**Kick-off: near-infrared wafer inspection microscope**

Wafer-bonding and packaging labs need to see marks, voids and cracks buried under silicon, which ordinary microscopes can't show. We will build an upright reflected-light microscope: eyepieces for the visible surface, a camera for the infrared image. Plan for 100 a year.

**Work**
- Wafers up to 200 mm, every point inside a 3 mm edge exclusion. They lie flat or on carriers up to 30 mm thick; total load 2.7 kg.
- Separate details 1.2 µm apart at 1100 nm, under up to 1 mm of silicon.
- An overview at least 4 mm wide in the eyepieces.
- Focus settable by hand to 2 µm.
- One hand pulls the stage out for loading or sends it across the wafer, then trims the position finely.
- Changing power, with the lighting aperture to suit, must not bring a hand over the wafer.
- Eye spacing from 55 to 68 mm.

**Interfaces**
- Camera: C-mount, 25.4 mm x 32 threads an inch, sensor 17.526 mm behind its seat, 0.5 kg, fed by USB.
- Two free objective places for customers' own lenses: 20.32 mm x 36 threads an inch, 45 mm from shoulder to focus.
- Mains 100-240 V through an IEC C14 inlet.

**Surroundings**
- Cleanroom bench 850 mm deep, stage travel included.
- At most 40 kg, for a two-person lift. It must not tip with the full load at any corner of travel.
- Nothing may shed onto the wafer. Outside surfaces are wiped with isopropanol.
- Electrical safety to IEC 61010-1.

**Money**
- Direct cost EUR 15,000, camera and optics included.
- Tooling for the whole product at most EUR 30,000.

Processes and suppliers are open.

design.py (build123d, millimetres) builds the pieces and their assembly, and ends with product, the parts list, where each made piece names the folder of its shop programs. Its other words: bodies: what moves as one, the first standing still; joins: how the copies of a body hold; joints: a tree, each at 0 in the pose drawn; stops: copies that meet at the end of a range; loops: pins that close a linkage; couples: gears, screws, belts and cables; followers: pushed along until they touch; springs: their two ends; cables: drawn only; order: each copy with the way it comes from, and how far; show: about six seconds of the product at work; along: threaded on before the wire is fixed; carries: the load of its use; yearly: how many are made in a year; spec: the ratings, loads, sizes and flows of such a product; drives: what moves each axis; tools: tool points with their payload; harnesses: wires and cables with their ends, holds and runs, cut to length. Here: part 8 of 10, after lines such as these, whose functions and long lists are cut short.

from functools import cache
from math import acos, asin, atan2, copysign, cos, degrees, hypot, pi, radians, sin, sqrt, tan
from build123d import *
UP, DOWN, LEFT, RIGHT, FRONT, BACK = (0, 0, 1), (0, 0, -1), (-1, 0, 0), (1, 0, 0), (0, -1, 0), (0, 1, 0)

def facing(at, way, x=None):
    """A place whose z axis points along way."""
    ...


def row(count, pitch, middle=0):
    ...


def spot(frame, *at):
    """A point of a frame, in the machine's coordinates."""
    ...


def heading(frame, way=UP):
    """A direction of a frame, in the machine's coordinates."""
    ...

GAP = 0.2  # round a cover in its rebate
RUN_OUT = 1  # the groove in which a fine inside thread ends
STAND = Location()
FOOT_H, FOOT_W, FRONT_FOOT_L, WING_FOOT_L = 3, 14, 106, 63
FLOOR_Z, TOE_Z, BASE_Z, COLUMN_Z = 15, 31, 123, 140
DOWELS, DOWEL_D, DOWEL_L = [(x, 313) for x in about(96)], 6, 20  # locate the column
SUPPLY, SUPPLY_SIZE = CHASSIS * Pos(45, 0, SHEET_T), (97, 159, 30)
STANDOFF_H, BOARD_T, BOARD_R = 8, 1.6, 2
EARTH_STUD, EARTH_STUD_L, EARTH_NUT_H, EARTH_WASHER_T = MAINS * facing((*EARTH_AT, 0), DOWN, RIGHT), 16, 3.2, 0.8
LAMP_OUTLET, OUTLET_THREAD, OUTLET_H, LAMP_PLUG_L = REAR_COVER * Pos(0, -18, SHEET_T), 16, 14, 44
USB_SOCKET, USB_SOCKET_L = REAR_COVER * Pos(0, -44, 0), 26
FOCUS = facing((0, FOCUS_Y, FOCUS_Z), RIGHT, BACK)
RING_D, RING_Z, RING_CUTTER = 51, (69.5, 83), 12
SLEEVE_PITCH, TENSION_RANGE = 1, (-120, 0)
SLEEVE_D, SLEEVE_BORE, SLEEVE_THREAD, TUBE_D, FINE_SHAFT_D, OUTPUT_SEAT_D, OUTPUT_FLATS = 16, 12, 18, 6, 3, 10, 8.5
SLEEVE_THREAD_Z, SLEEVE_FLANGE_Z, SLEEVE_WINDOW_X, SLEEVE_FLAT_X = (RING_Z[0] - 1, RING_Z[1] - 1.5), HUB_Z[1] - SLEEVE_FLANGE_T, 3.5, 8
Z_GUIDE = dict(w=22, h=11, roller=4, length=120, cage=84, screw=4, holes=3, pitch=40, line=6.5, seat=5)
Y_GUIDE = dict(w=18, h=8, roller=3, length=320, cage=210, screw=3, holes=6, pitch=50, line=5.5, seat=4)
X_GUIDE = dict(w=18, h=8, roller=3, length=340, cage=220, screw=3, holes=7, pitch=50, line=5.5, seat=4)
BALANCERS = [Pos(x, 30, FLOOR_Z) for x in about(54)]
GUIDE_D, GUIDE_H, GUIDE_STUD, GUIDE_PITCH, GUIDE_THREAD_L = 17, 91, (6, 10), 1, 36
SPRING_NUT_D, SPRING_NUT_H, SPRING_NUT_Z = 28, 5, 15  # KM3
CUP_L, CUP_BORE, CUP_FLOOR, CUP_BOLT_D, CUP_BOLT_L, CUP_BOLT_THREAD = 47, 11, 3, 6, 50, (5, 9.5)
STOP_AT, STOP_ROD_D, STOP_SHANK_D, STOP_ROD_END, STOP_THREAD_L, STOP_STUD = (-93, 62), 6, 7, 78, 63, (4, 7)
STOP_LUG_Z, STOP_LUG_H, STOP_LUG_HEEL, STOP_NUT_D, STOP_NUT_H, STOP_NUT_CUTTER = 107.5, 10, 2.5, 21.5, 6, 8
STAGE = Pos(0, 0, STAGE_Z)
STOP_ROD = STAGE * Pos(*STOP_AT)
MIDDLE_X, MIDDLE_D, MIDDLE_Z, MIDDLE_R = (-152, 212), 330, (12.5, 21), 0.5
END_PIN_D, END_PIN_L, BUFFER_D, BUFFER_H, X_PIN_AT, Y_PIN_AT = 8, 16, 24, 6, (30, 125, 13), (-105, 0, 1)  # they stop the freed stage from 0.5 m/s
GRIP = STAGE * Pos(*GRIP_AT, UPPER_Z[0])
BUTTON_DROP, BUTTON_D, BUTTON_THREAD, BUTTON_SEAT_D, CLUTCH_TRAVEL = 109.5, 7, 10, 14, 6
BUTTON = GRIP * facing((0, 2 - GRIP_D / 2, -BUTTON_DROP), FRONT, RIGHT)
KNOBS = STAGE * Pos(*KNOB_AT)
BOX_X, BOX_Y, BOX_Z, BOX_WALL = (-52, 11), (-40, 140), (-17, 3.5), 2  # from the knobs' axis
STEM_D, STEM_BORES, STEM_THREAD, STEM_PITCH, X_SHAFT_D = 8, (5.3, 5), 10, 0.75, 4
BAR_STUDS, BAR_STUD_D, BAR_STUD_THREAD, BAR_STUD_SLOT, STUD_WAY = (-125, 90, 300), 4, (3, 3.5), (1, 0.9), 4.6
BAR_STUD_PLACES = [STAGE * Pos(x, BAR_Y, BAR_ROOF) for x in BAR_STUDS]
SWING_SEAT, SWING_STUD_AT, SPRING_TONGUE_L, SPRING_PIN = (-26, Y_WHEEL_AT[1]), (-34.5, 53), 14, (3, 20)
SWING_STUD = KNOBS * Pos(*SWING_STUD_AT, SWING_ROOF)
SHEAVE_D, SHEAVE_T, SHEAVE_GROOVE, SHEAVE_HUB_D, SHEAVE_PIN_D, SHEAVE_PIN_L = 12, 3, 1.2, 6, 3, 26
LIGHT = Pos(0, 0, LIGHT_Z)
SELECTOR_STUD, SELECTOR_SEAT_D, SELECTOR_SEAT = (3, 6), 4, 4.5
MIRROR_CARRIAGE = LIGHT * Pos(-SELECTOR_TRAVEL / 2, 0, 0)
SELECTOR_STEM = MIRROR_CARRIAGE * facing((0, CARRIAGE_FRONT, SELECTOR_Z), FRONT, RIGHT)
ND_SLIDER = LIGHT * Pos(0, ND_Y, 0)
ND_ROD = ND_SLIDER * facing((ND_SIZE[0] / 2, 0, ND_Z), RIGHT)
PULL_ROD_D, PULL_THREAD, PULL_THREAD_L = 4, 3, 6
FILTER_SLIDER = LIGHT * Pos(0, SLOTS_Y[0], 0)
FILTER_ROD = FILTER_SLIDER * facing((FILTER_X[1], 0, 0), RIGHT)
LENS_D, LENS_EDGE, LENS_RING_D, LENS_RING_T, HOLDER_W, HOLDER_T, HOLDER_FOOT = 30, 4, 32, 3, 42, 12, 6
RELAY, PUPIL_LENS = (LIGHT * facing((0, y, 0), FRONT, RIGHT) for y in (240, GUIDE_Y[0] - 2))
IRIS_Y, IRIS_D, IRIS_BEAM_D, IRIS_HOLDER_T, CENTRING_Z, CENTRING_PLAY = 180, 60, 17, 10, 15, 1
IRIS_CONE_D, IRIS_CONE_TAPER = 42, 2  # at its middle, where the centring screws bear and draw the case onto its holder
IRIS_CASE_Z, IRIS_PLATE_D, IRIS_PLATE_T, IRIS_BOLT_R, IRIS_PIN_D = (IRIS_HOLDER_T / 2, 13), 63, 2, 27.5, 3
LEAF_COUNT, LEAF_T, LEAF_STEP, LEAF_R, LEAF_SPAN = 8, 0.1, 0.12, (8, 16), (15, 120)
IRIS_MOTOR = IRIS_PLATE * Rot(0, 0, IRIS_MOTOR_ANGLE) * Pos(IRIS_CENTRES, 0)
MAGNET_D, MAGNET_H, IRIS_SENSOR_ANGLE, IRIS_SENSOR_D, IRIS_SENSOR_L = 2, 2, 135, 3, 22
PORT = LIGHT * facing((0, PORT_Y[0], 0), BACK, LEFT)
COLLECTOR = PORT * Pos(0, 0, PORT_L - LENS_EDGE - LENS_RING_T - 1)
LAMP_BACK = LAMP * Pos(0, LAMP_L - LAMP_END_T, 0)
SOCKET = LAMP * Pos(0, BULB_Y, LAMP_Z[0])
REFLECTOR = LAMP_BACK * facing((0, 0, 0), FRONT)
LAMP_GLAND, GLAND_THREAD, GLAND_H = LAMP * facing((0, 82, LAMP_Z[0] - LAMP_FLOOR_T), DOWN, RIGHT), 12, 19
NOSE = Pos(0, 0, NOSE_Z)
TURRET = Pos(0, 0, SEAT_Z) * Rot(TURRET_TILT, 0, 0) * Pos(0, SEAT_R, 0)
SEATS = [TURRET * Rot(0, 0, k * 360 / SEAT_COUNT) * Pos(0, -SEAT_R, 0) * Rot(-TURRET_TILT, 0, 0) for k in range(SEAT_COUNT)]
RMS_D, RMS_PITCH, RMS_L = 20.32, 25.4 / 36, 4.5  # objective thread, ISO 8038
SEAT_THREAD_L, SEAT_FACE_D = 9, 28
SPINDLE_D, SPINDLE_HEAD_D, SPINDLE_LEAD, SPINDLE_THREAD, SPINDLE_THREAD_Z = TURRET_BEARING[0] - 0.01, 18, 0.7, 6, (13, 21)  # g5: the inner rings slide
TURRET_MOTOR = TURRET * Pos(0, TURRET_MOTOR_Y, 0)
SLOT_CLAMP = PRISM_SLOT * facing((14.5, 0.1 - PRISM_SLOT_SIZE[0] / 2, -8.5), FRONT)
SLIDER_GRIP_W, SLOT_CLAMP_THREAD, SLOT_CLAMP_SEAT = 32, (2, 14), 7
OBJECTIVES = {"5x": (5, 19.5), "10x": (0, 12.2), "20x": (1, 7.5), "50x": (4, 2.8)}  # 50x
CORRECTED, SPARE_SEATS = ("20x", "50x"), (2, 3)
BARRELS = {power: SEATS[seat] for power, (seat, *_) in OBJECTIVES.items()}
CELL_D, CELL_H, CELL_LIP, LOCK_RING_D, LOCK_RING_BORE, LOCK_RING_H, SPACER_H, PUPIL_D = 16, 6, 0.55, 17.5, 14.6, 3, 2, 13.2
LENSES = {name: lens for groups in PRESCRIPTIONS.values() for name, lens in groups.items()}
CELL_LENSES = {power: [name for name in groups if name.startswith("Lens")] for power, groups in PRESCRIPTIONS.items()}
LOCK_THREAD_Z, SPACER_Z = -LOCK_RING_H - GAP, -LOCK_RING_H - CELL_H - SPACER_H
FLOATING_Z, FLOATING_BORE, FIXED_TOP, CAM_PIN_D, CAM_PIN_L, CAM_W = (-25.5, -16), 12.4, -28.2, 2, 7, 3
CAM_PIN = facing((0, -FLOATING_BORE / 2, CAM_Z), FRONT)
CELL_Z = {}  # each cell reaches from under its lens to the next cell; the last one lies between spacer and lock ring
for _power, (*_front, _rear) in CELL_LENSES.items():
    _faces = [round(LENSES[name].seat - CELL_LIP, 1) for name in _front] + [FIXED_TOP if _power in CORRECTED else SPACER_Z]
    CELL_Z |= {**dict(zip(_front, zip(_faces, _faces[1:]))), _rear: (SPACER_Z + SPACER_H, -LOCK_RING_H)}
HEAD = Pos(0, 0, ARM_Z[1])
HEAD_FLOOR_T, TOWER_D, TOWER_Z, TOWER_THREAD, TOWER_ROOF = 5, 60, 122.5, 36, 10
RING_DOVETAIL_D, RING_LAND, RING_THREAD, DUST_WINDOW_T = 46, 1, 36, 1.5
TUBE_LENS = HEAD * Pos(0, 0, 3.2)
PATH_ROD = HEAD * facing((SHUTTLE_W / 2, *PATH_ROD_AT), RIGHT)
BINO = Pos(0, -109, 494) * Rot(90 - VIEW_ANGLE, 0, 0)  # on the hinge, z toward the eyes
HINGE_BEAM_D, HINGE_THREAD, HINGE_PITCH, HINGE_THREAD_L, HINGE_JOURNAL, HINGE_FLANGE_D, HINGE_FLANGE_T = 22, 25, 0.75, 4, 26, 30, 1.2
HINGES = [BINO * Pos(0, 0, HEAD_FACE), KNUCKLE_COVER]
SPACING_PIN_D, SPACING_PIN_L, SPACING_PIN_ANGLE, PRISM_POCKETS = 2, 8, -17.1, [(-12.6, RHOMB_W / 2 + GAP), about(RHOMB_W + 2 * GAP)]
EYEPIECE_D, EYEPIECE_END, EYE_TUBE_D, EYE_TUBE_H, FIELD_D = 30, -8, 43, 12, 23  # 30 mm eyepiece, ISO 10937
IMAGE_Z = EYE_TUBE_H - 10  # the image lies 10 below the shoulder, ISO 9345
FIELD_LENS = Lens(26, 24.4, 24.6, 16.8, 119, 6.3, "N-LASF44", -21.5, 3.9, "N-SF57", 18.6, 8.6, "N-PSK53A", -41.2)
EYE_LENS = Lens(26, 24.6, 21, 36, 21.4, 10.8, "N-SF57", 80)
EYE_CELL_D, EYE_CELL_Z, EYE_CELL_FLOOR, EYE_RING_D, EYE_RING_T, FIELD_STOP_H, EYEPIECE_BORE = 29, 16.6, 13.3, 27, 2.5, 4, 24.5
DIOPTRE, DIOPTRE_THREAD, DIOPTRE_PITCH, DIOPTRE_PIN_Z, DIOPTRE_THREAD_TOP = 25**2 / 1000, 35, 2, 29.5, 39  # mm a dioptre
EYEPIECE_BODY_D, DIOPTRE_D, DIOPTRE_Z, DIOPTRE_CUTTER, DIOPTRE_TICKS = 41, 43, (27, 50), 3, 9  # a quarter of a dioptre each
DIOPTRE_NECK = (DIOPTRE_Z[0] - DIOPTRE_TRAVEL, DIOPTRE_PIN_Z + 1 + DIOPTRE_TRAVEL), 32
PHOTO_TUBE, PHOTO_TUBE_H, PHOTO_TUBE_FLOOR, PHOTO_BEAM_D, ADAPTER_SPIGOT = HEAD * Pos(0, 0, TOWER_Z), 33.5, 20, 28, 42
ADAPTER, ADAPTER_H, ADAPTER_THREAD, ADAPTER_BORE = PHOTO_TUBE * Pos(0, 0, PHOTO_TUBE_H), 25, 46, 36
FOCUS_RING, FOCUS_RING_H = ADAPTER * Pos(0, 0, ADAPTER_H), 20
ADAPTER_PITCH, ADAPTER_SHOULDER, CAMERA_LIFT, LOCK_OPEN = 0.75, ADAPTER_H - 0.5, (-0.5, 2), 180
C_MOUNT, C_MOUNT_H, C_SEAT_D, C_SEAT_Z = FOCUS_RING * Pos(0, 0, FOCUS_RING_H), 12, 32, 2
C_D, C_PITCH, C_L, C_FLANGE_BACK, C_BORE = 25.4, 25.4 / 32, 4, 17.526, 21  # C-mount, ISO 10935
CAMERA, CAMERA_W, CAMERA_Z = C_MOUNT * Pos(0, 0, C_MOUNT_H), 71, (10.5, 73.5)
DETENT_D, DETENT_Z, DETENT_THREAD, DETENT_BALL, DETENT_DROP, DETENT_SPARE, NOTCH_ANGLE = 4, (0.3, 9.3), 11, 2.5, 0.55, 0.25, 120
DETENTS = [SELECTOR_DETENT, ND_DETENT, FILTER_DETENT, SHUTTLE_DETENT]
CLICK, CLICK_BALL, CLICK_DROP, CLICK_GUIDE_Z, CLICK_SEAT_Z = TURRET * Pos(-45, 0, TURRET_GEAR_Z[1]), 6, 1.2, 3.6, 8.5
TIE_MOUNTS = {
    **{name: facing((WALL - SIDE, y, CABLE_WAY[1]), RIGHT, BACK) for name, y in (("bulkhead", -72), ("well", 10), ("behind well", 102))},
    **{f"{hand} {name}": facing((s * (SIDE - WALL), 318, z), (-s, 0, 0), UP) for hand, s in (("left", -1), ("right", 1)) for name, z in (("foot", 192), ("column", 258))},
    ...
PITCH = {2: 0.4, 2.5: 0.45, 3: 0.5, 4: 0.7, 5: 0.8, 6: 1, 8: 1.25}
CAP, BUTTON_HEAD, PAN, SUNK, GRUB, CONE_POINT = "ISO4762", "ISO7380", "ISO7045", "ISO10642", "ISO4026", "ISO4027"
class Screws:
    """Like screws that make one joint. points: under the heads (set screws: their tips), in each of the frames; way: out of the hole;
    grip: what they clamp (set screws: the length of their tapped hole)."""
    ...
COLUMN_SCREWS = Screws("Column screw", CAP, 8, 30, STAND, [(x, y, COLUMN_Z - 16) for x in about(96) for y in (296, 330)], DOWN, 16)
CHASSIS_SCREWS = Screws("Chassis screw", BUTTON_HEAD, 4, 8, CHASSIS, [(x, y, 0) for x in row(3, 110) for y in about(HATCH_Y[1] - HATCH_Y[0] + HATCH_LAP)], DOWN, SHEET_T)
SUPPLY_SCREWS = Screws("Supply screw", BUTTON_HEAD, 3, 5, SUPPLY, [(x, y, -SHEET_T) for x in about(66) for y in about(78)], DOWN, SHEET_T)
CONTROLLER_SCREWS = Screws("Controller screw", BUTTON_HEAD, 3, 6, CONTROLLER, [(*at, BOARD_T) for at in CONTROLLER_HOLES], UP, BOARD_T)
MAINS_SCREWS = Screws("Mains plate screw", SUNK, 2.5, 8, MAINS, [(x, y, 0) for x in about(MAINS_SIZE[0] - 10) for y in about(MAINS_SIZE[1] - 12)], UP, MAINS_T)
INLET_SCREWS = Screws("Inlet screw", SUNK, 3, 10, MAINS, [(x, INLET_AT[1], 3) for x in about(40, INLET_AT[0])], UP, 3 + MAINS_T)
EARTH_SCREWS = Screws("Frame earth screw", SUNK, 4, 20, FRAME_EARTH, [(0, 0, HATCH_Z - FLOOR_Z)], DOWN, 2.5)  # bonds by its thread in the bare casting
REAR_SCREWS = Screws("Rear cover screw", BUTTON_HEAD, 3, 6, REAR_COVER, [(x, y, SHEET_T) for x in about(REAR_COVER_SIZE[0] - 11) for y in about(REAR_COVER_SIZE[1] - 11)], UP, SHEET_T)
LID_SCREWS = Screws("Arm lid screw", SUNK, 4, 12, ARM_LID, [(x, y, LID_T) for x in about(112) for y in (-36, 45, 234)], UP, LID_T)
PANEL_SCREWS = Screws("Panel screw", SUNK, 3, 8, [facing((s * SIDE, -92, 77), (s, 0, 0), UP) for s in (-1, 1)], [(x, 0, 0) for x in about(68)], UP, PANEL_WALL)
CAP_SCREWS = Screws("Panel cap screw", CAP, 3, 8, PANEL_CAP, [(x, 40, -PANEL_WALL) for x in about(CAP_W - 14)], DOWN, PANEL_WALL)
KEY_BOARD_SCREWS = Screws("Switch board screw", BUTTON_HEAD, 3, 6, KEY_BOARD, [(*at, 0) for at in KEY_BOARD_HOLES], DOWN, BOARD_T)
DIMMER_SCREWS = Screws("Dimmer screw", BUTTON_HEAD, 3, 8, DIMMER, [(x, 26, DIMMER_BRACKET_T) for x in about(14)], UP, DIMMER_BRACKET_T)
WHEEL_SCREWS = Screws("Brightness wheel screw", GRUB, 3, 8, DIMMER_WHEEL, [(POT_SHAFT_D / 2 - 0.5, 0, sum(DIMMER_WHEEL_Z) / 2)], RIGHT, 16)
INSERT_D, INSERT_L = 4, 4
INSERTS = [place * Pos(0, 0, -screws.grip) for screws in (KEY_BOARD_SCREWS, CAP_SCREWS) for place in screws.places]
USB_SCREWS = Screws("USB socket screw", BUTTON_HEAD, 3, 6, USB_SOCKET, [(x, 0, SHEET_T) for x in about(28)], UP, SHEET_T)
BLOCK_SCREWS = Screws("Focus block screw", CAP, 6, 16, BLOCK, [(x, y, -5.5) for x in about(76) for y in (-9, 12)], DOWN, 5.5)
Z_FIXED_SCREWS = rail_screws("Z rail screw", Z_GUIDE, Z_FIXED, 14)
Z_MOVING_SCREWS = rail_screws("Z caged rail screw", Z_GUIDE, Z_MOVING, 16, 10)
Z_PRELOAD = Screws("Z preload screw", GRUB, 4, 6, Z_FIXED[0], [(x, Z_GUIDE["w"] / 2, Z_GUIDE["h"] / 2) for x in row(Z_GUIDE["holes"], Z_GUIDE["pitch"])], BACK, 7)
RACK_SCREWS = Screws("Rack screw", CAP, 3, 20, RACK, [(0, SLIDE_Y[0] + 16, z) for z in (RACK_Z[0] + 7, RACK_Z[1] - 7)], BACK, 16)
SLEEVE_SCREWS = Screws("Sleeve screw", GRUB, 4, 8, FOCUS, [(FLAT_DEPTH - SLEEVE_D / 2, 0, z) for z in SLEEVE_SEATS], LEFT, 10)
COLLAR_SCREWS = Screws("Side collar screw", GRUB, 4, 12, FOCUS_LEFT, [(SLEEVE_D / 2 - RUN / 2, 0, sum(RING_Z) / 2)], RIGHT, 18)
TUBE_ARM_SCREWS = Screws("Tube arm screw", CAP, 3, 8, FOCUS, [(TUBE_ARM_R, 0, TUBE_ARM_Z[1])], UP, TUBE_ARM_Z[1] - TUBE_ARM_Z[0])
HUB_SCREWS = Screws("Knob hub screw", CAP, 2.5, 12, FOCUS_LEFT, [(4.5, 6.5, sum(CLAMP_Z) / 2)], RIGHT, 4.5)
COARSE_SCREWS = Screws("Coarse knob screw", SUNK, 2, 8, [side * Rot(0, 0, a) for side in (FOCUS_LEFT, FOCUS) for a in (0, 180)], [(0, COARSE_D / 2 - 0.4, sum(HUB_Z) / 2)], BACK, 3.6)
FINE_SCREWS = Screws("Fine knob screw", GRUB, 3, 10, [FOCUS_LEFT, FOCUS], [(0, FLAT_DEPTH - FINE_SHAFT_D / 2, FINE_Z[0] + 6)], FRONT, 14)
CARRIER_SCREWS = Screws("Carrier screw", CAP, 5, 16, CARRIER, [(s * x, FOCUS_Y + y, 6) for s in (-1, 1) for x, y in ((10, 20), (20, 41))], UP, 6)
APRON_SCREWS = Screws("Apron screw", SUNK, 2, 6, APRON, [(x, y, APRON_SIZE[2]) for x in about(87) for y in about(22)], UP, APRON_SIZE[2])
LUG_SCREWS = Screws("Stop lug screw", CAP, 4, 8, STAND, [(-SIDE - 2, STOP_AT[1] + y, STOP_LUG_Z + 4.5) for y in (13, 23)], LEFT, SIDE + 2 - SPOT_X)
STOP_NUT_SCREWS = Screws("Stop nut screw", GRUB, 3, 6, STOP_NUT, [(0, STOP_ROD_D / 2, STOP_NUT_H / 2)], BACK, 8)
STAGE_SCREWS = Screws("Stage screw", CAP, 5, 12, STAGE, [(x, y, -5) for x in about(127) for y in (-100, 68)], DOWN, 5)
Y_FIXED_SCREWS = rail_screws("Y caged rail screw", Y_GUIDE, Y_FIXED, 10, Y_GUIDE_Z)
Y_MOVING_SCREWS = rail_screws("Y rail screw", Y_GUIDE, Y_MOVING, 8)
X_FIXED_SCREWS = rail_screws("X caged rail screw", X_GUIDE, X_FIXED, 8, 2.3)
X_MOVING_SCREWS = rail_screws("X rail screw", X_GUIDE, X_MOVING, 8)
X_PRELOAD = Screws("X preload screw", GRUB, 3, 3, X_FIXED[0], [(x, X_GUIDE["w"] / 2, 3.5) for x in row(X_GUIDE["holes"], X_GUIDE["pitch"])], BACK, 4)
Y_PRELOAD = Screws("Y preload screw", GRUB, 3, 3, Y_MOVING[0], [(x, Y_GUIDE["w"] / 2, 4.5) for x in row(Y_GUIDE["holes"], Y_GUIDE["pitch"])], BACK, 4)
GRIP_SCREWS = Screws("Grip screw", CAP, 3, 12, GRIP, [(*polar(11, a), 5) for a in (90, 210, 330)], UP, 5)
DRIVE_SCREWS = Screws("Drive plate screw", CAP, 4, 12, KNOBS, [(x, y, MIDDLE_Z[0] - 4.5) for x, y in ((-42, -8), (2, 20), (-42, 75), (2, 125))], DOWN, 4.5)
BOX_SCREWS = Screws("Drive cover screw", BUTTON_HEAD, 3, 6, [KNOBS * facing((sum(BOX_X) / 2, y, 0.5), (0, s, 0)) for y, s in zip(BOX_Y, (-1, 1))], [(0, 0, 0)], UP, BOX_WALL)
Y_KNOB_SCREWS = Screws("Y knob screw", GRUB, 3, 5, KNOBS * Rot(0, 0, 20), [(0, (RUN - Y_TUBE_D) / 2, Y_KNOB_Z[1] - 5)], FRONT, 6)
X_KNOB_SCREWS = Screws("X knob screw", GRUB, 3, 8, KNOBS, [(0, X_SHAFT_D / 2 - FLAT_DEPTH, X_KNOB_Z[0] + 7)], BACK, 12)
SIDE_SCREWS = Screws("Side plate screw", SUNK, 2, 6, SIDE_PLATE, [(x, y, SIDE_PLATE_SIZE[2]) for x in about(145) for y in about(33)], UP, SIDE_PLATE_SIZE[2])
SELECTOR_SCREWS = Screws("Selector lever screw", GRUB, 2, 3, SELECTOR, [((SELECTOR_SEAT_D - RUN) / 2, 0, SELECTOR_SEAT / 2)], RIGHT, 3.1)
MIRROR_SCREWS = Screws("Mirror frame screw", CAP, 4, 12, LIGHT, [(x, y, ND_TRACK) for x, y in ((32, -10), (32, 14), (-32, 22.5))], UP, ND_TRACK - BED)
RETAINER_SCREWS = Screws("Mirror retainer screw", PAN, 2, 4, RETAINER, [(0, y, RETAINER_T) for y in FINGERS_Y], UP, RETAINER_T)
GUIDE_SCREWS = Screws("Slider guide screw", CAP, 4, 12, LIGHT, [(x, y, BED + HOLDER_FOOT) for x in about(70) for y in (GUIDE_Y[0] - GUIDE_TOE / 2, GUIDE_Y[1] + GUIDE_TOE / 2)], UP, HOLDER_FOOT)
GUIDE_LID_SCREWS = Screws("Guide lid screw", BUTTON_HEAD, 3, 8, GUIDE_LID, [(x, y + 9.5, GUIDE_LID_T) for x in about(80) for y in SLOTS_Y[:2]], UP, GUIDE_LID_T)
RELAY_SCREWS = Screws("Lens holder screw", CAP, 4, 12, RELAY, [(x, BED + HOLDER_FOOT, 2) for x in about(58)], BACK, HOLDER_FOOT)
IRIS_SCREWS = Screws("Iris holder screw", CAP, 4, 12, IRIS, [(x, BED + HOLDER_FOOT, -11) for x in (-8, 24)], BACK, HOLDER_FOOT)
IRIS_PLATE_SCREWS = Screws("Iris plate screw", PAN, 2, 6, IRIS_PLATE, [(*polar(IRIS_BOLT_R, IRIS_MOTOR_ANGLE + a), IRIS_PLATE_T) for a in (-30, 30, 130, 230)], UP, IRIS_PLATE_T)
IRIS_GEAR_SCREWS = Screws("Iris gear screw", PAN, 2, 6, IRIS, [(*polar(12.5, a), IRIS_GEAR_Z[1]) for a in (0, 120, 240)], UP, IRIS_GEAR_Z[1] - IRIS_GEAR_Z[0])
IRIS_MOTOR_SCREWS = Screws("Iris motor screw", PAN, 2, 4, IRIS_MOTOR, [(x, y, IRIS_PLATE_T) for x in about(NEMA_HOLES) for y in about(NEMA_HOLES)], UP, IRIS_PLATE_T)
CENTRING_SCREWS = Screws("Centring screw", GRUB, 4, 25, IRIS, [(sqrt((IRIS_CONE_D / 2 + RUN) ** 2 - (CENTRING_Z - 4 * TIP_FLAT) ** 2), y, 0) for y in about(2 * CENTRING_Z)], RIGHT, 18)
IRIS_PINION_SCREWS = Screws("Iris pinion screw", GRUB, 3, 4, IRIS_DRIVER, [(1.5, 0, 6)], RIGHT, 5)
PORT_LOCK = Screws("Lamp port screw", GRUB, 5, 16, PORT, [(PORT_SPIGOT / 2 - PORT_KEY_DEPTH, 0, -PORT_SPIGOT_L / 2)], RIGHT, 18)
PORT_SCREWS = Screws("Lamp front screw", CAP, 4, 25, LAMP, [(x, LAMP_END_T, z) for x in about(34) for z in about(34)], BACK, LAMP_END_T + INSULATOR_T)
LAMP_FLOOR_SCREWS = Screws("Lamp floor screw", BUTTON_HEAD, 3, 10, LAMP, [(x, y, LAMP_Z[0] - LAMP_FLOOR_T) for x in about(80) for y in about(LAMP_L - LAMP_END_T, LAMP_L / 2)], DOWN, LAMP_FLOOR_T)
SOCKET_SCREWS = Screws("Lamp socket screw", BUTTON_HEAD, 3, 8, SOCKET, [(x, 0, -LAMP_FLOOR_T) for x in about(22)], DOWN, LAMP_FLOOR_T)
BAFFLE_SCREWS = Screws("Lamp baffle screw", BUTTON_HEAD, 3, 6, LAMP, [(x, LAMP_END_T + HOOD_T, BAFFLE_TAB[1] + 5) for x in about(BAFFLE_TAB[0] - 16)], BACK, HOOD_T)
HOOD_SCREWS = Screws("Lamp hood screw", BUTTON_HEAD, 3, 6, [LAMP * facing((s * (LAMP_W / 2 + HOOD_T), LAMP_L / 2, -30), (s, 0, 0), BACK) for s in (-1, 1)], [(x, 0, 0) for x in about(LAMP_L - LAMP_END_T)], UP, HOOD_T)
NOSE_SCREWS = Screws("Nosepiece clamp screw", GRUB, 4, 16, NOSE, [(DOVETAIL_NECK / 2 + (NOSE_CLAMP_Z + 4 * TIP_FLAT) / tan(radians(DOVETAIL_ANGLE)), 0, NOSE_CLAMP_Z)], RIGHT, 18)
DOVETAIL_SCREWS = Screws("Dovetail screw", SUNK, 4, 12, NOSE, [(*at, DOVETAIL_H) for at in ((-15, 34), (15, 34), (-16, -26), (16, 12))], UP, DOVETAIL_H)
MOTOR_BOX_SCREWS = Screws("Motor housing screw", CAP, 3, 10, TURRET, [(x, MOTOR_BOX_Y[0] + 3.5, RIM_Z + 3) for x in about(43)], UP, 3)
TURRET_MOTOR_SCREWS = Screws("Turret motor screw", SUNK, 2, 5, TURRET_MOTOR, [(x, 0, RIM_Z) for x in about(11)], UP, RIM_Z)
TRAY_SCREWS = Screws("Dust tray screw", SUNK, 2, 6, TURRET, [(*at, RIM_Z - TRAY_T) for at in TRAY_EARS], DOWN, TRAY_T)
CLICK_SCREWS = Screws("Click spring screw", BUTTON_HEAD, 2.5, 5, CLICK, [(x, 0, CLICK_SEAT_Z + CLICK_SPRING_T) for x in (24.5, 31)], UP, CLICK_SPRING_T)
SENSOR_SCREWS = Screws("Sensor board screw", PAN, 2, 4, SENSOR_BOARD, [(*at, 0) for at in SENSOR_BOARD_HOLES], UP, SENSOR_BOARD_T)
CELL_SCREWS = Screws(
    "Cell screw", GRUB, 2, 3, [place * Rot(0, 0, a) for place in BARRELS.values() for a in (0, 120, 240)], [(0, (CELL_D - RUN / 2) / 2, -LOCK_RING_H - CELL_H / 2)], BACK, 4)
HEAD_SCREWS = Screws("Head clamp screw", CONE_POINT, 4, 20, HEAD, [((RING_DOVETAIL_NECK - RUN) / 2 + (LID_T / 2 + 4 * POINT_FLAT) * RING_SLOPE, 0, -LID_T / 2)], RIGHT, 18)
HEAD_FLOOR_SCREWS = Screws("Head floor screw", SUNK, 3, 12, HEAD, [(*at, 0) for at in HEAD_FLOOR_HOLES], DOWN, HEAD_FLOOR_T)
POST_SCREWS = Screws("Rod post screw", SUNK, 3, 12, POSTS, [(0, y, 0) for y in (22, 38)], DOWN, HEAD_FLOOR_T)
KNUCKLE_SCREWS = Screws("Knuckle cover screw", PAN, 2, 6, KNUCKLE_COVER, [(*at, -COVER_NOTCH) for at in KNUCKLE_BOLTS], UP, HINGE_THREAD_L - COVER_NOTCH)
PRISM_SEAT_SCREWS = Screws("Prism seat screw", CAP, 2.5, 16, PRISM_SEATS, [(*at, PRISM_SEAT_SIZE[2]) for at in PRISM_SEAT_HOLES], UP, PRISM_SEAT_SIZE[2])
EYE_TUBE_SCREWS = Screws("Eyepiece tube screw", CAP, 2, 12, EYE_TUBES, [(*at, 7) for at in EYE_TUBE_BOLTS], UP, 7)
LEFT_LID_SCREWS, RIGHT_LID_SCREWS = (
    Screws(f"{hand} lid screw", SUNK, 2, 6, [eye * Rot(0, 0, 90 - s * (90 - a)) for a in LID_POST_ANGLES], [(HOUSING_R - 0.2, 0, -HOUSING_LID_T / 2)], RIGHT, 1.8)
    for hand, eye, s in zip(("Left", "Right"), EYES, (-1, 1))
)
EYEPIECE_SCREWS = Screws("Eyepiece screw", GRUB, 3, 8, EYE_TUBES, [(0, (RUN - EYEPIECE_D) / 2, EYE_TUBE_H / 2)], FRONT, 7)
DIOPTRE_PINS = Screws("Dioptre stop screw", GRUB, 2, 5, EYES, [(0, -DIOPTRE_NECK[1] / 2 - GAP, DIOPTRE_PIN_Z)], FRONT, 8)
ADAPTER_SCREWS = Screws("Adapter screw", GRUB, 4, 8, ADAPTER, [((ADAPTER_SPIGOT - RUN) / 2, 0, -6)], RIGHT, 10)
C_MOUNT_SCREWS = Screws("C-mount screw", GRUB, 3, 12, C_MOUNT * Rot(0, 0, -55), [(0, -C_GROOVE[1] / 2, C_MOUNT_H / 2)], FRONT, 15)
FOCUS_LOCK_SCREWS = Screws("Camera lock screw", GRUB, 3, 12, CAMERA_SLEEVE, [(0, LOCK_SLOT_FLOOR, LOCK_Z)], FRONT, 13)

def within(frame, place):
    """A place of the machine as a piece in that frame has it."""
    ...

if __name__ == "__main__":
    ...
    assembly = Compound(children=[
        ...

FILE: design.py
        *DOVETAIL_SCREWS.copies(),  # Dovetail screw
        *MOTOR_BOX_SCREWS.copies(),  # Motor housing screw
        *TURRET_MOTOR_SCREWS.copies(),  # Turret motor screw
        *TRAY_SCREWS.copies(),  # Dust tray screw
        *CLICK_SCREWS.copies(),  # Click spring screw
        *SENSOR_SCREWS.copies(),  # Sensor board screw
        *CELL_SCREWS.copies(),  # Cell screw
        *HEAD_SCREWS.copies(),  # Head clamp screw
        *HEAD_FLOOR_SCREWS.copies(),  # Head floor screw
        *POST_SCREWS.copies(),  # Rod post screw
        *KNUCKLE_SCREWS.copies(),  # Knuckle cover screw
        *PRISM_SEAT_SCREWS.copies(),  # Prism seat screw
        *EYE_TUBE_SCREWS.copies(),  # Eyepiece tube screw
        *LEFT_LID_SCREWS.copies(),  # Left lid screw
        *RIGHT_LID_SCREWS.copies(),  # Right lid screw
        *EYEPIECE_SCREWS.copies(),  # Eyepiece screw
        *DIOPTRE_PINS.copies(),  # Dioptre stop screw
        *ADAPTER_SCREWS.copies(),  # Adapter screw
        *FOCUS_LOCK_SCREWS.copies(),  # Camera lock screw
        *C_MOUNT_SCREWS.copies(),  # C-mount screw
    ])


# ---------------------------------------------------------------- product

WHITE, BLACK, PLASTIC = "#f1f2f0 paint", "#232326 paint", "black plastic"
ANODISED, STAGE_GREY, BLACKENED = "#19191b anodised", "#3a3a3d anodised", "#19191b blackened"
ALU, CAST_ALU, PLATE_ALU, SHEET_ALU = "aluminium 6061-T6", "aluminium A356", "aluminium tooling plate", "aluminium 5052-H32"
BRASS, STAINLESS, SHEET_STEEL, ACETAL = "brass C360", "stainless steel 303", "steel DC01", "acetal (POM)"
CELLS = {name: name.replace("Lens", "Lens cell") for name in CELL_Z}
PLUNGER = "ball spring plunger M4 x 9 with acetal ball and locking patch, 3 to 6 N"

MADE = [
    (CAST_ALU, WHITE, ["Base", "Arm", "Head shell"]),
    (CAST_ALU, BLACK, ["Stage carrier"]),
    (ALU, WHITE, ["Arm lid"]),
    (ALU, BLACK, ["Left housing", "Right housing", "Left housing lid", "Right housing lid", "Hinge cap"]),
    (PLATE_ALU, STAGE_GREY, ["X slide"]),
    (PLATE_ALU, BLACK, ["Stage base", "Y slide"]),
    (SHEET_ALU, WHITE, ["Side plate"]),
    (SHEET_ALU, STAGE_GREY, ["Clutch lid"]),
    (SHEET_ALU, ANODISED, ["Carrier apron", "Selector panel", "Guide lid", "Lamp floor", "Lamp hood", "Lamp baffle", "Dimmer bracket", "Iris plate"]),
    (SHEET_STEEL, WHITE, ["Rear cover", "Mains plate"]),
    (SHEET_STEEL, "zinc steel", ["Bottom cover"]),
    (ALU, "aluminium", ["Focus block", "Focus slide", "Knob hub", "Spring guide"]),
    (ALU, ANODISED, [
        "Brightness wheel", "Tension ring", "Side collar", "Coarse knob", "Fine knob", "Stop nut", "Stop lug", "Grip", "Drive plate", "X knob", "Y knob",
        "Selector lever", "Mirror frame", "Mirror carriage", "ND slider", "Slider guide", "Filter slider",
        "Lens holder", "Lens ring", "Iris holder", "Iris case", "Iris gear", "Lamp port", "Lamp front", "Lamp back",
        "Nosepiece body", "Motor housing", "Dummy slider", "Correction collar", "Plain jacket", "Collar jacket",
        "Head floor", "Rod post", "Prism shuttle", "Knuckle cover", "Eyepiece tube", "Eyepiece barrel", "Eyepiece ring", "Field stop", "Dioptre ring",
        "Photo tube", "Camera adapter", "Camera focus ring", "Camera sleeve", "C-mount", "Illuminator stop", "Prism seat", "Eyepiece cell", "Eyepiece spacer"]),
    (BRASS, "brass", ["Rack", "Focus sleeve", "Coarse tube", "Train wheel", "Gear plate", "Cable sheave", "Knob stem", "Iris pinion", "Drive dog", "Swing arm"]),
    (BRASS, BLACKENED, ["Nosepiece dovetail", "Turret", "Barrel 5x", "Barrel 10x", "Barrel 20x", "Barrel 50x", "Floating cell", "Cell spacer", "Lock ring", "Slider clamp screw", "Iris ring", "Hinge tube", *CELLS.values()]),
    ("brass C260", "brass", ["Rack shim", "Tube arm"]),
    ("nickel silver", "nickel", ["Leaf pin"]),
    ("phosphor bronze", "bronze", ["Gear pin"]),
    (STAINLESS, "stainless steel", ["Pinion shaft", "Fine shaft", "Stop rod", "Bar stud", "Swing stud", "Lift post", "X shaft", "Y tube", "Y pulley", "Turret spindle", "Bearing spacer"]),
    ("alloy steel 42CrMo4", "blackened steel", ["Input gear", "Train pinion", "Output gear"]),
    ("free-cutting steel 11SMnPb30", "blackened steel", ["Head dovetail", "Selector stem"]),
    ("stainless steel 420", "stainless steel", ["Turret ring"]),
    ("phenolic laminate", "#5a3a22 plastic", ["Lamp insulator"]),
    ("alloy steel 42CrMo4", BLACKENED, ["ND rod", "Filter rod", "Path rod"]),
    ("stainless steel 304", "stainless steel", ["Clutch bar", "Clutch crank", "Hinge shim"]),
    ("spring steel", "steel", ["Balance spring", "Clutch spring", "Swing spring", "Cam spring"]),
    ("spring steel", "blackened steel", ["Mirror retainer", "Iris leaf", "Click spring"]),
    ("PA12", BLACK, ["Front panel", "Panel cap", "Drive cover"]),
    ("PA12", PLASTIC, ["Lid plug", "Slot blank", "Analyser blank", "Dust tray"]),
    (ACETAL, PLASTIC, ["Friction washer", "X spacer", "Y spacer", "Crank spacer", "Hinge plate", "Knuckle washer", "Seat plug", "Turret pinion", "Spring cup"]),
    ("rubber NBR", "black rubber", ["Front foot", "Rear foot"]),
    ("soda-lime glass", "clear", ["Stage glass"]),
    ("FR4", "green plastic", ["Controller board", "Switch board", "Sensor board"]),
]


def unit(name, finish, material, **grams):
    """A bought unit and the mass of each of its pieces."""
    return {piece.replace("_", " "): {"bought": name, "finish": finish, "material": material, "grams": g} for piece, g in grams.items()}


def optic(name, **grams):
    return unit(name, "clear", "glass", **grams)


def lens_group(lens, band):
    """An optical shop grinds, cements and coats it to this prescription."""
    first, *rest = lens.surfaces
    glasses = "".join(f", {t} of {glass}, R {radius}" for t, glass, radius in zip(rest[::3], rest[1::3], rest[2::3]))
    mean = (lens.high - lens.low + lens.rim - lens.front(lens.front_arc)) / 2
    return optic(f"lens group {lens.d}, coated {band} nm: R {first}{glasses}", lens=round(0.0036 * pi * lens.d**2 / 4 * mean, 1))["lens"]


PIECES = {
    **{name: {"folder": name.lower().replace(" ", "_").replace("-", "_"), "material": material, "finish": finish} for material, finish, names in MADE for name in names},
    **{s.name: {"bought": f"{s.kind} M{s.d}x{s.length}", "finish": "blackened steel" if (s.kind in (CAP, GRUB)) != (s in (COARSE_SCREWS, EYEPIECE_SCREWS, PORT_SCREWS)) else "stainless steel"} for s in Screws.all},
    **unit("cone-point set screw ISO 4027 M4 x 20 with locking patch", "blackened steel", "steel", Head_clamp_screw=1.5),
    "Standoff": {"bought": f"STANDOFF M3x{STANDOFF_H}"},
    "Insert": {"bought": f"INSERT M3x{INSERT_L}"},
    "Earth stud": {"bought": f"STUD M4x{EARTH_STUD_L}"},
    **unit("serrated lock washer DIN 6798 A 4.3", "zinc steel", "spring steel", Earth_washer=0.1),
    "Earth nut": {"bought": "ISO4032 M4"},
    "Inlet nut": {"bought": "ISO10511 M3"},
    "Iris magnet": {"bought": f"MAGNET {MAGNET_D}x{MAGNET_H}"},
    "Turret magnet": {"bought": f"MAGNET {MAGNET_D}x{MAGNET_H}"},
    "Column dowel": {"bought": f"ISO2338 {DOWEL_D}x{DOWEL_L}"},
    "End pin": {"bought": f"ISO2338 {END_PIN_D}x{END_PIN_L}"},
    "Swing dowel": {"bought": f"ISO2338 {SPRING_PIN[0]}x{SPRING_PIN[1]}"},
    "Lift roller": {"bought": "BEARING 683"},
    **unit("circlip DIN 471 8 x 0.8", "blackened steel", "spring steel", Stem_circlip=0.2),
    "Sheave pin": {"bought": f"ISO2338 {SHEAVE_PIN_D}x{SHEAVE_PIN_L}", "finish": "blackened steel"},
    "Iris pin": {"bought": f"ISO2338 {IRIS_PIN_D}x{IRIS_HOLDER_T}"},
    "Filter pin": {"bought": "ISO2338 3x8"},
    "Collar pin": {"bought": f"ISO2338 {CAM_PIN_D}x{CAM_PIN_L}"},
    "Spacing pin": {"bought": f"ISO2338 {SPACING_PIN_D}x{SPACING_PIN_L}"},
    "Click ball": {"bought": f"BALL {CLICK_BALL}"},
    "Turret bearing inner": {"bought": "BEARING 6800"},
    "Turret bearing outer": {"bought": "BEARING 6800"},
    **unit("wave spring washer 3.2 x 7, 2 N", "steel", "spring steel", Fine_spring_washer=0.1),
    **unit("wave spring washer 18.4 x 30, 150 N", "steel", "spring steel", Tension_spring_washer=2),
    **unit("nested wave spring washer 26.2 x 30, 3 turns of 0.4, free 3, 100 N at 1.6", "steel", "spring steel", Hinge_spring_washer=1.5),
    **unit("crest-to-crest wave spring washer 10.4 x 15 with shim ends, free 6, 80 N at 3", "steel", "spring steel", Bearing_spring_washer=1),
    **unit("slotted round nut ISO 2982 KM3, M17 x 1", "blackened steel", "steel", Spring_nut=13),
    **unit("shoulder screw ISO 7379, 6 x 50, M5", "blackened steel", "steel", Cup_bolt=15),
    **unit("enclosed power supply 100-240 V to 12 V 12.5 A 150 W", "aluminium", "aluminium", Power_supply=480),
    **unit("rocker switch 250 V 6 A, snap-in, with splash cap", "#35b56a plastic", "PA6", Mains_switch=5),
    **unit("panel fuse holder with fuse 5 x 20 T3.15 A 250 V", PLASTIC, "PBT-GF30", Fuse_holder=9),
    **unit("panel nut M12 x 1", "zinc steel", "steel", Fuse_holder_nut=2),
    **unit("mains inlet IEC C14 250 V 10 A", PLASTIC, "PA6", Mains_inlet=12),
    **unit("panel socket M12 power, 2 poles, 63 V 12 A", "chrome", "brass", Lamp_outlet=22),
    **unit("panel nut M16 x 1.5", "chrome", "brass", Lamp_outlet_nut=3),
    **unit("cable plug M12 power, 2 poles, 63 V 12 A", PLASTIC, "PA6", Lamp_plug=20),
    **unit("panel socket USB-B with screened lead, 5 V", PLASTIC, "PVC", USB_socket=12),
    **unit("cable gland M12 x 1.5, for 3 to 7, silicone seal", "chrome", "brass", Lamp_gland=14),
    **unit("gland nut M12 x 1.5", "chrome", "brass", Lamp_gland_nut=2),
    **unit("self-adhesive cable tie mount 13 x 13", "white plastic", "PA6", Tie_mount=0.4),
    **unit("Hall switch in a 3 x 22 barrel with leads, 5 V 5 mA", "stainless steel", "stainless steel", Iris_sensor=1),
    **unit("tact switch 12 x 12 with round cap, 12 V 50 mA", "white plastic", "ABS", Key_switch=1, Key_cap=1),
    **unit("potentiometer 10k, 16 mm", "zinc steel", "steel", Potentiometer=5, Potentiometer_shaft=2),
    **unit("panel nut M7 x 0.75", "zinc steel", "steel", Potentiometer_nut=1),
    **unit("crossed roller guide, size 4 x 120", "steel", "bearing steel 100Cr6", Z_rail=95, Z_caged_rail=110),
    **unit("crossed roller guide, size 3 x 320", "blackened steel", "bearing steel 100Cr6", Y_rail=155, Y_caged_rail=172),
    **unit("crossed roller guide, size 3 x 340", "blackened steel", "bearing steel 100Cr6", X_rail=165, X_caged_rail=183),
    **unit("polyurethane-tyred drive roller 16 x 3, bore 4", "#c98a2b plastic", "steel", X_wheel=3),
    **unit("polyurethane-tyred drive roller 28 x 3, bore 4", "#c98a2b plastic", "steel", Y_wheel=10),
    **unit("push-push latching plunger M10, stroke 6", PLASTIC, ACETAL, Clutch_latch=2, Clutch_button=1),
    **unit("wrapped plain bush ISO 3547, 4 x 5.5 x 6, PTFE-lined", "zinc steel", "steel", Stem_bush=0.5),
    **unit("toothed belt GT2 232 x 3, glass cord", "black rubber", "rubber", Y_belt=1),
    **unit("polyurethane rubber buffer ring 24 x 6 for an 8 pin, 80 Shore A", "black rubber", "rubber", End_buffer=3),
    **unit("ground shaft 5 m6 x 98", "steel", "hardened shaft steel", Mirror_rod=15),
    **unit("ground shaft 5 m6 x 74", "steel", "hardened shaft steel", Shuttle_rod=11),
    **unit("ball spring plunger M5 x 14", "stainless steel", "stainless steel", Iris_plunger=2),
    **unit(PLUNGER, "stainless steel", "stainless steel", Detent_body=0.6),
    **unit(PLUNGER, "white plastic", ACETAL, Detent_ball=0.012),
    **unit("stepper motor NEMA 8, 12 V drive, 0.6 A, 18 mNm", "blackened steel", "steel", Iris_motor=57, Iris_motor_shaft=2.5),
    **unit("DC gear motor 16 mm, 12 V 1.2 W, 60 rpm, 0.12 Nm", "zinc steel", "steel", Turret_motor=29, Turret_motor_shaft=0.8),
    **unit("ceramic lamp socket G6.35, 24 V 10 A", "white paint", "steatite", Lamp_socket=22),
    **unit("halogen bulb 12 V 100 W G6.35", "clear", "quartz glass", Halogen_bulb=3),
    **unit("concave lamp mirror 36, R25, on an M4 stem", "chrome", "aluminium", Reflector=24),
    **unit("rubber eye guard 38", "black rubber", "rubber", Eye_guard=7),
    **unit("monochrome near-infrared camera, C-mount, USB 3.0, 5 V 3 W", BLACK, "aluminium", Camera=480),
    **optic("plate beam splitter 26 x 36, 900-1700 nm", Infrared_half_mirror=3),
    **optic("plate beam splitter 26 x 36, 400-700 nm", Visible_half_mirror=3),
    **optic("neutral density filter 20 x 2", ND_filter=2),
    **optic("band-pass filter 1100 nm, 20 x 2", **{"Band-pass filter": 2}),
    **optic("biconvex lens 30, f 66", Pupil_lens=9),
    **optic("biconvex lens 30, f 100", Relay_lens=8),
    **optic("collector lens 30, f 35", Collector_lens=12),
    **optic("achromatic tube lens 30, f 200, 450-1200 nm", Tube_lens=9),
    **{name: lens_group(lens, "450-1200") for name, lens in LENSES.items()},
    **optic("black absorbing glass NG1, 22 x 2, anti-reflection coated 450-1200 nm", Absorber=2),
    **optic("glass rod 25 x 73, N-BK7, ends coated 450-1200 nm, side blackened", Path_glass=90),
    **optic("coated window 30 x 1.5", Dust_window=3),
    "Field lens": lens_group(FIELD_LENS, "420-680"),
    "Eye lens": lens_group(EYE_LENS, "420-680"),
    **optic("erecting roof prism, 60 degrees of deviation, BaK4", Erecting_prism=66),
    **optic("rhomboid prism 23 with beam splitter, N-BK7", Splitter_prism=71),
    **optic("rhomboid prism 23, N-BK7", Rhomb_prism=56),
    **optic("compensating glass cube 23, N-BK7", Compensator=30),
}
PIECES["Leaf pin"]["set"] = True
PIECES["Click spring"]["flexible"] = PIECES["Stem circlip"]["flexible"] = PIECES["Mirror retainer"]["flexible"] = True


def thread(d, pitch, place, span, male=None, female=None):
    """Lists a thread over a span of a place's z axis with its pieces, each given as its name and its frame."""
    for is_male, piece in ((True, male), (False, female)):
        if piece:
            start, end = (spot(within(piece[1], place), 0, 0, z) for z in span)
            PIECES[piece[0]].setdefault("threads", []).append({"male": is_male, "d": d, "pitch": pitch, "from": start, "to": end})


for _screws, _piece in (
    (SUPPLY_SCREWS, ("Power supply", SUPPLY)), (TURRET_MOTOR_SCREWS, ("Turret motor", TURRET_MOTOR)),
    (IRIS_MOTOR_SCREWS, ("Iris motor", IRIS_MOTOR)), (SOCKET_SCREWS, ("Lamp socket", SOCKET)), (USB_SCREWS, ("USB socket", USB_SOCKET)),
):
    for _place in _screws.places:
        thread(_screws.d, PITCH[_screws.d], _place, (-_screws.grip, -_screws.length - 2 * PITCH[_screws.d]), female=_piece)
for _name, _guide in (("Z caged rail", Z_GUIDE), ("Y caged rail", Y_GUIDE), ("X caged rail", X_GUIDE)):
    for _x in row(_guide["holes"], _guide["pitch"]):
        thread(_guide["screw"], PITCH[_guide["screw"]], Pos(_x, _guide["line"]), (0, _guide["h"]), female=(_name, STAND))
thread(12, 1, STAND, (0, -10), male=("Fuse holder", STAND))
thread(12, 1, STAND, (0, 3), female=("Fuse holder nut", STAND))
thread(7, 0.75, STAND, (0, 5.5), male=("Potentiometer", STAND))
thread(7, 0.75, STAND, (0, 2), female=("Potentiometer nut", STAND))
thread(OUTLET_THREAD, 1.5, STAND, (0, -9), male=("Lamp outlet", STAND))
thread(OUTLET_THREAD, 1.5, STAND, (0, 3), female=("Lamp outlet nut", STAND))
thread(12, 1, STAND, (0, -7), ("Lamp plug", STAND), ("Lamp outlet", Pos(0, 0, -OUTLET_H)))
thread(GLAND_THREAD, 1.5, STAND, (0, -7), male=("Lamp gland", STAND))
thread(GLAND_THREAD, 1.5, STAND, (0, 3), female=("Lamp gland nut", STAND))
thread(SLEEVE_THREAD, SLEEVE_PITCH, FOCUS, (RING_Z[0], SLEEVE_THREAD_Z[1]), ("Focus sleeve", FOCUS), ("Tension ring", FOCUS))
thread(GUIDE_STUD[0], 1, STAND, (0, -GUIDE_STUD[1]), male=("Spring guide", STAND))
thread(GUIDE_D, GUIDE_PITCH, STAND, (0, GUIDE_THREAD_L - 2), male=("Spring guide", STAND))
thread(GUIDE_D, GUIDE_PITCH, STAND, (0, SPRING_NUT_H), female=("Spring nut", STAND))
thread(CUP_BOLT_THREAD[0], PITCH[CUP_BOLT_THREAD[0]], Pos(0, 0, GUIDE_H), (0, -CUP_BOLT_THREAD[1]), ("Cup bolt", Pos(0, 0, GUIDE_H)), ("Spring guide", STAND))
for _place in BALANCERS:
    thread(GUIDE_STUD[0], 1, _place, (0, FOOT_H - FLOOR_Z), female=("Base", STAND))
thread(STOP_STUD[0], PITCH[STOP_STUD[0]], STOP_ROD, (0, STOP_STUD[1]), ("Stop rod", STOP_ROD), ("Stage base", STAGE))
thread(STOP_ROD_D, 1, Pos(*STOP_AT, STOP_ROD_END), (0, STOP_THREAD_L - 2), male=("Stop rod", STOP_ROD))
thread(STOP_ROD_D, 1, STAND, (0, STOP_NUT_H), female=("Stop nut", STAND))
thread(BUTTON_THREAD, 0.75, BUTTON, (0, -5), ("Clutch latch", BUTTON), ("Grip", GRIP))
thread(BAR_STUD_THREAD[0], PITCH[3], STAND, (0, BAR_STUD_THREAD[1]), male=("Bar stud", STAND))
for _place in BAR_STUD_PLACES:
    thread(BAR_STUD_THREAD[0], PITCH[3], _place, (0, BAR_STUD_THREAD[1] + 0.8), female=("X slide", STAGE))
thread(BAR_STUD_THREAD[0], PITCH[3], SWING_STUD, (0, BAR_STUD_THREAD[1]), ("Swing stud", SWING_STUD), ("Drive plate", KNOBS))
thread(STEM_THREAD, STEM_PITCH, KNOBS, (BOX_Z[1], MIDDLE_Z[0]), ("Knob stem", KNOBS), ("Drive plate", KNOBS))
for _rod, _slider in ((("ND rod", ND_ROD), ("ND slider", ND_SLIDER)), (("Filter rod", FILTER_ROD), ("Filter slider", FILTER_SLIDER)), (("Path rod", PATH_ROD), ("Prism shuttle", HEAD))):
    thread(PULL_THREAD, PITCH[PULL_THREAD], _rod[1], (0, -PULL_THREAD_L), _rod, _slider)
thread(SELECTOR_STUD[0], PITCH[SELECTOR_STUD[0]], SELECTOR_STEM, (0, -SELECTOR_STUD[1]), ("Selector stem", SELECTOR_STEM), ("Mirror carriage", MIRROR_CARRIAGE))

thread(LENS_RING_D, 0.5, STAND, (0, LENS_RING_T), male=("Lens ring", STAND))
for _place, _piece in ((PUPIL_LENS, ("Slider guide", LIGHT)), (RELAY, ("Lens holder", RELAY)), (COLLECTOR, ("Lamp port", PORT)), (TUBE_LENS, ("Head dovetail", HEAD))):
    thread(LENS_RING_D, 0.5, _place, (LENS_EDGE + LENS_RING_T + 1, LENS_EDGE - GAP), female=_piece)
thread(5, PITCH[5], STAND, (1.5, 14), male=("Iris plunger", STAND))
thread(5, PITCH[5], facing((0, 0, 0), LEFT), (32, IRIS_CONE_D / 2 + 2), female=("Iris holder", STAND))
thread(4, PITCH[4], REFLECTOR, (0, -6), ("Reflector", REFLECTOR), ("Lamp back", LAMP_BACK))
thread(SPINDLE_THREAD, 1, TURRET, SPINDLE_THREAD_Z, ("Turret spindle", TURRET), ("Nosepiece body", NOSE))
thread(4, PITCH[4], SLOT_CLAMP, SLOT_CLAMP_THREAD, ("Slider clamp screw", SLOT_CLAMP), ("Nosepiece body", NOSE))
for _place in SEATS:
    thread(RMS_D, RMS_PITCH, _place, (0, SEAT_THREAD_L), female=("Turret", TURRET))
for _name in ("Seat plug", *(f"Barrel {power}" for power in OBJECTIVES)):
    thread(RMS_D, RMS_PITCH, STAND, (0, RMS_L), male=(_name, STAND))
for _power in OBJECTIVES:
    thread(LOCK_RING_D, 0.5, STAND, (0, LOCK_THREAD_Z), female=(f"Barrel {_power}", STAND))
thread(LOCK_RING_D, 0.5, STAND, (0, LOCK_RING_H), male=("Lock ring", STAND))
thread(HEAD_SCREWS.d, PITCH[HEAD_SCREWS.d], STAND, (0, 1.5 - HEAD_SCREWS.length), male=(HEAD_SCREWS.name, STAND))
thread(RING_THREAD, 0.75, HEAD, (0, HEAD_FLOOR_T), ("Head dovetail", HEAD), ("Head floor", HEAD))
thread(HINGE_THREAD, HINGE_PITCH, HINGES[0], (0, -HINGE_THREAD_L - 2), female=("Head shell", HEAD))
thread(HINGE_THREAD, HINGE_PITCH, STAND, (0, -HINGE_THREAD_L), ("Hinge tube", STAND), ("Knuckle cover", STAND))
thread(DIOPTRE_THREAD, DIOPTRE_PITCH, STAND, (DIOPTRE_NECK[0][1], DIOPTRE_THREAD_TOP), male=("Eyepiece barrel", STAND))
thread(DIOPTRE_THREAD, DIOPTRE_PITCH, STAND, (DIOPTRE_Z[0], DIOPTRE_THREAD_TOP), female=("Dioptre ring", STAND))
thread(EYE_RING_D, 0.5, STAND, (0, EYE_RING_T), male=("Eyepiece ring", STAND))
thread(EYE_RING_D, 0.5, STAND, (0, FIELD_STOP_H), male=("Field stop", STAND))
thread(EYE_RING_D, 0.5, STAND, (EYEPIECE_END, IMAGE_Z - RUN_OUT), female=("Eyepiece barrel", STAND))
thread(EYE_RING_D, 0.5, STAND, (DIOPTRE_Z[1], EYE_LENS.rim - GAP), female=("Eyepiece cell", STAND))
thread(TOWER_THREAD, 1, PHOTO_TUBE, (0, -8), ("Photo tube", PHOTO_TUBE), ("Head shell", HEAD))
thread(ADAPTER_THREAD, ADAPTER_PITCH, FOCUS_RING, (0, FOCUS_RING_H - 4), ("Camera adapter", ADAPTER), ("Camera focus ring", FOCUS_RING))
thread(C_D, C_PITCH, CAMERA, (0, C_L), ("C-mount", C_MOUNT), ("Camera", CAMERA))
thread(DETENT_D, PITCH[DETENT_D], STAND, DETENT_Z, male=("Detent body", STAND))
for _place, _piece in zip(DETENTS, (("Mirror frame", LIGHT), ("ND slider", ND_SLIDER), ("Slider guide", LIGHT), ("Prism shuttle", HEAD))):
    thread(DETENT_D, PITCH[DETENT_D], _place, (DETENT_THREAD, DETENT_Z[0]), female=_piece)


def named(*items):
    """Copies: a piece's first, the one whose number is given, the first so many of (piece, count), or all of some screws."""
    names = []
    for item in items:
        if isinstance(item, Screws):
            item = (item.name, len(item.places))
        if isinstance(item, tuple):
            names += [f"{item[0]}-{k + 1}" for k in range(item[1])]
        else:
            names.append(item if item[0] == "@" or item.rpartition("-")[2].isdigit() else f"{item}-1")
    return names


def put(items, way=None, travel=40, **more):
    step = {"put": named(*items) if isinstance(items, list) else named(items), **more}
    return {**step, "from": way, "travel": travel} if way else step


def screwed(*sets):
    """A step for each set of screws and each way that they go in."""
    steps = []
    for screws in sets:
        ways = {}
        for name, place in zip(named(screws), screws.places):
            ways.setdefault(tuple(round(v, 6) for v in heading(place)), []).append(name)
        steps += [put(names, way, max(screws.length, screws.grip) + 2) for way, names in ways.items()]
    return steps


def led_in(screws, *moves):
    """Steps for screws that are led to their holes round a corner; the moves are those of a screw on the right."""
    return [
        put(name, path=[[v * (screws.length + 2) for v in heading(place)], *([x if place.position.X > 0 else -x, y, z] for x, y, z in moves)])
        for name, place in zip(named(screws), screws.places)
    ]


def group(name, *steps):
    return {"group": name, "steps": list(steps)}


def joint(name, kind, on, moves, place, axis=UP, span=None, **more):
    """A joint along an axis of a place."""
    return {"name": name, "type": kind, "on": on, "moves": moves, "at": spot(place), "axis": heading(place, axis), **({"range": span} if span else {}), **more}


def stops(name, span, *pairs):
    return [{"joint": name, "at": at, "between": named(*pair)} for at, pair in zip(span, pairs * 2)]


def couple(follows, drive, pair, **more):
    return {"follows": follows, "drive": drive, "between": named(*pair), **more}


def detent(place, way=UP):
    k = DETENTS.index(place) + 1
    return put([f"Detent body-{k}", f"Detent ball-{k}"], heading(place, way), 30)


def tie_mount(name):
    return f"Tie mount-{list(TIE_MOUNTS).index(name) + 1}"


def mounts_in(casting):
    """The tie mounts of the base or the arm, and their places."""
    return {tie_mount(name): place for name, place in TIE_MOUNTS.items() if (place.position.Z > COLUMN_Z) == (casting == "Arm")}


def stuck_in(way_out, *names):
    """Steps for tie mounts, which are led in through an opening and then across to their wall."""
    return [put(tie_mount(name), path=[[32 * v for v in heading(TIE_MOUNTS[name])], way_out]) for name in names]


def objective_steps(power):
    k, way = list(OBJECTIVES).index(power) + 1, heading(BARRELS[power])
    *front, rear = ([group(name.lower(), put(CELLS[name]), put(name, way, 20)), put(f"@{name.lower()}", way, 50)] for name in CELL_LENSES[power])
    corrector, outside = [], [f"Plain jacket-{k}"]
    if power in CORRECTED:
        c = CORRECTED.index(power) + 1
        corrector = [
            group(f"floating cell {c}", put(f"Floating cell-{c}"), put(f"Correction lens {power}", heading(BARRELS[power], DOWN), 10)), put(f"@floating cell {c}", way),
            put(f"Collar pin-{c}", heading(BARRELS[power] * CAM_PIN), 10), put(f"Cam spring-{c}", way),
        ]
        outside = [f"Correction collar-{c}", f"Collar jacket-{c}"]
    return [
        group(
            f"objective {power}", put(f"Barrel {power}"), put(f"Front lens {power}", way, 50), *sum(front, []), *corrector, put(f"Cell spacer-{k}", way), *rear,
            *screwed(CELL_SCREWS)[3 * k - 3:3 * k], put(f"Lock ring-{k}", way, 10), *[put(name, way) for name in outside],
        ),
        put(f"@objective {power}", heading(BARRELS[power], DOWN), 60),
    ]


TURRET_UP, TURRET_DOWN, EYEWARD = heading(TURRET), heading(TURRET, DOWN), heading(BINO)
TRAIN_NAMES = ("first gear", "second gear", "third gear")
LEAF_NAMES = [f"leaf {k + 1}" for k in range(LEAF_COUNT)]
HANDS = ("left", "right")
# Detents: the body that carries the plunger, and the piece with the notches
DETENT_TRACKS = {
    "selector detent": ("stand", "Mirror carriage"), "nd detent": ("nd slider", "Mirror frame"), "filter detent": ("stand", "Filter slider"),
    "shuttle detent": ("shuttle", "Head floor"),
}
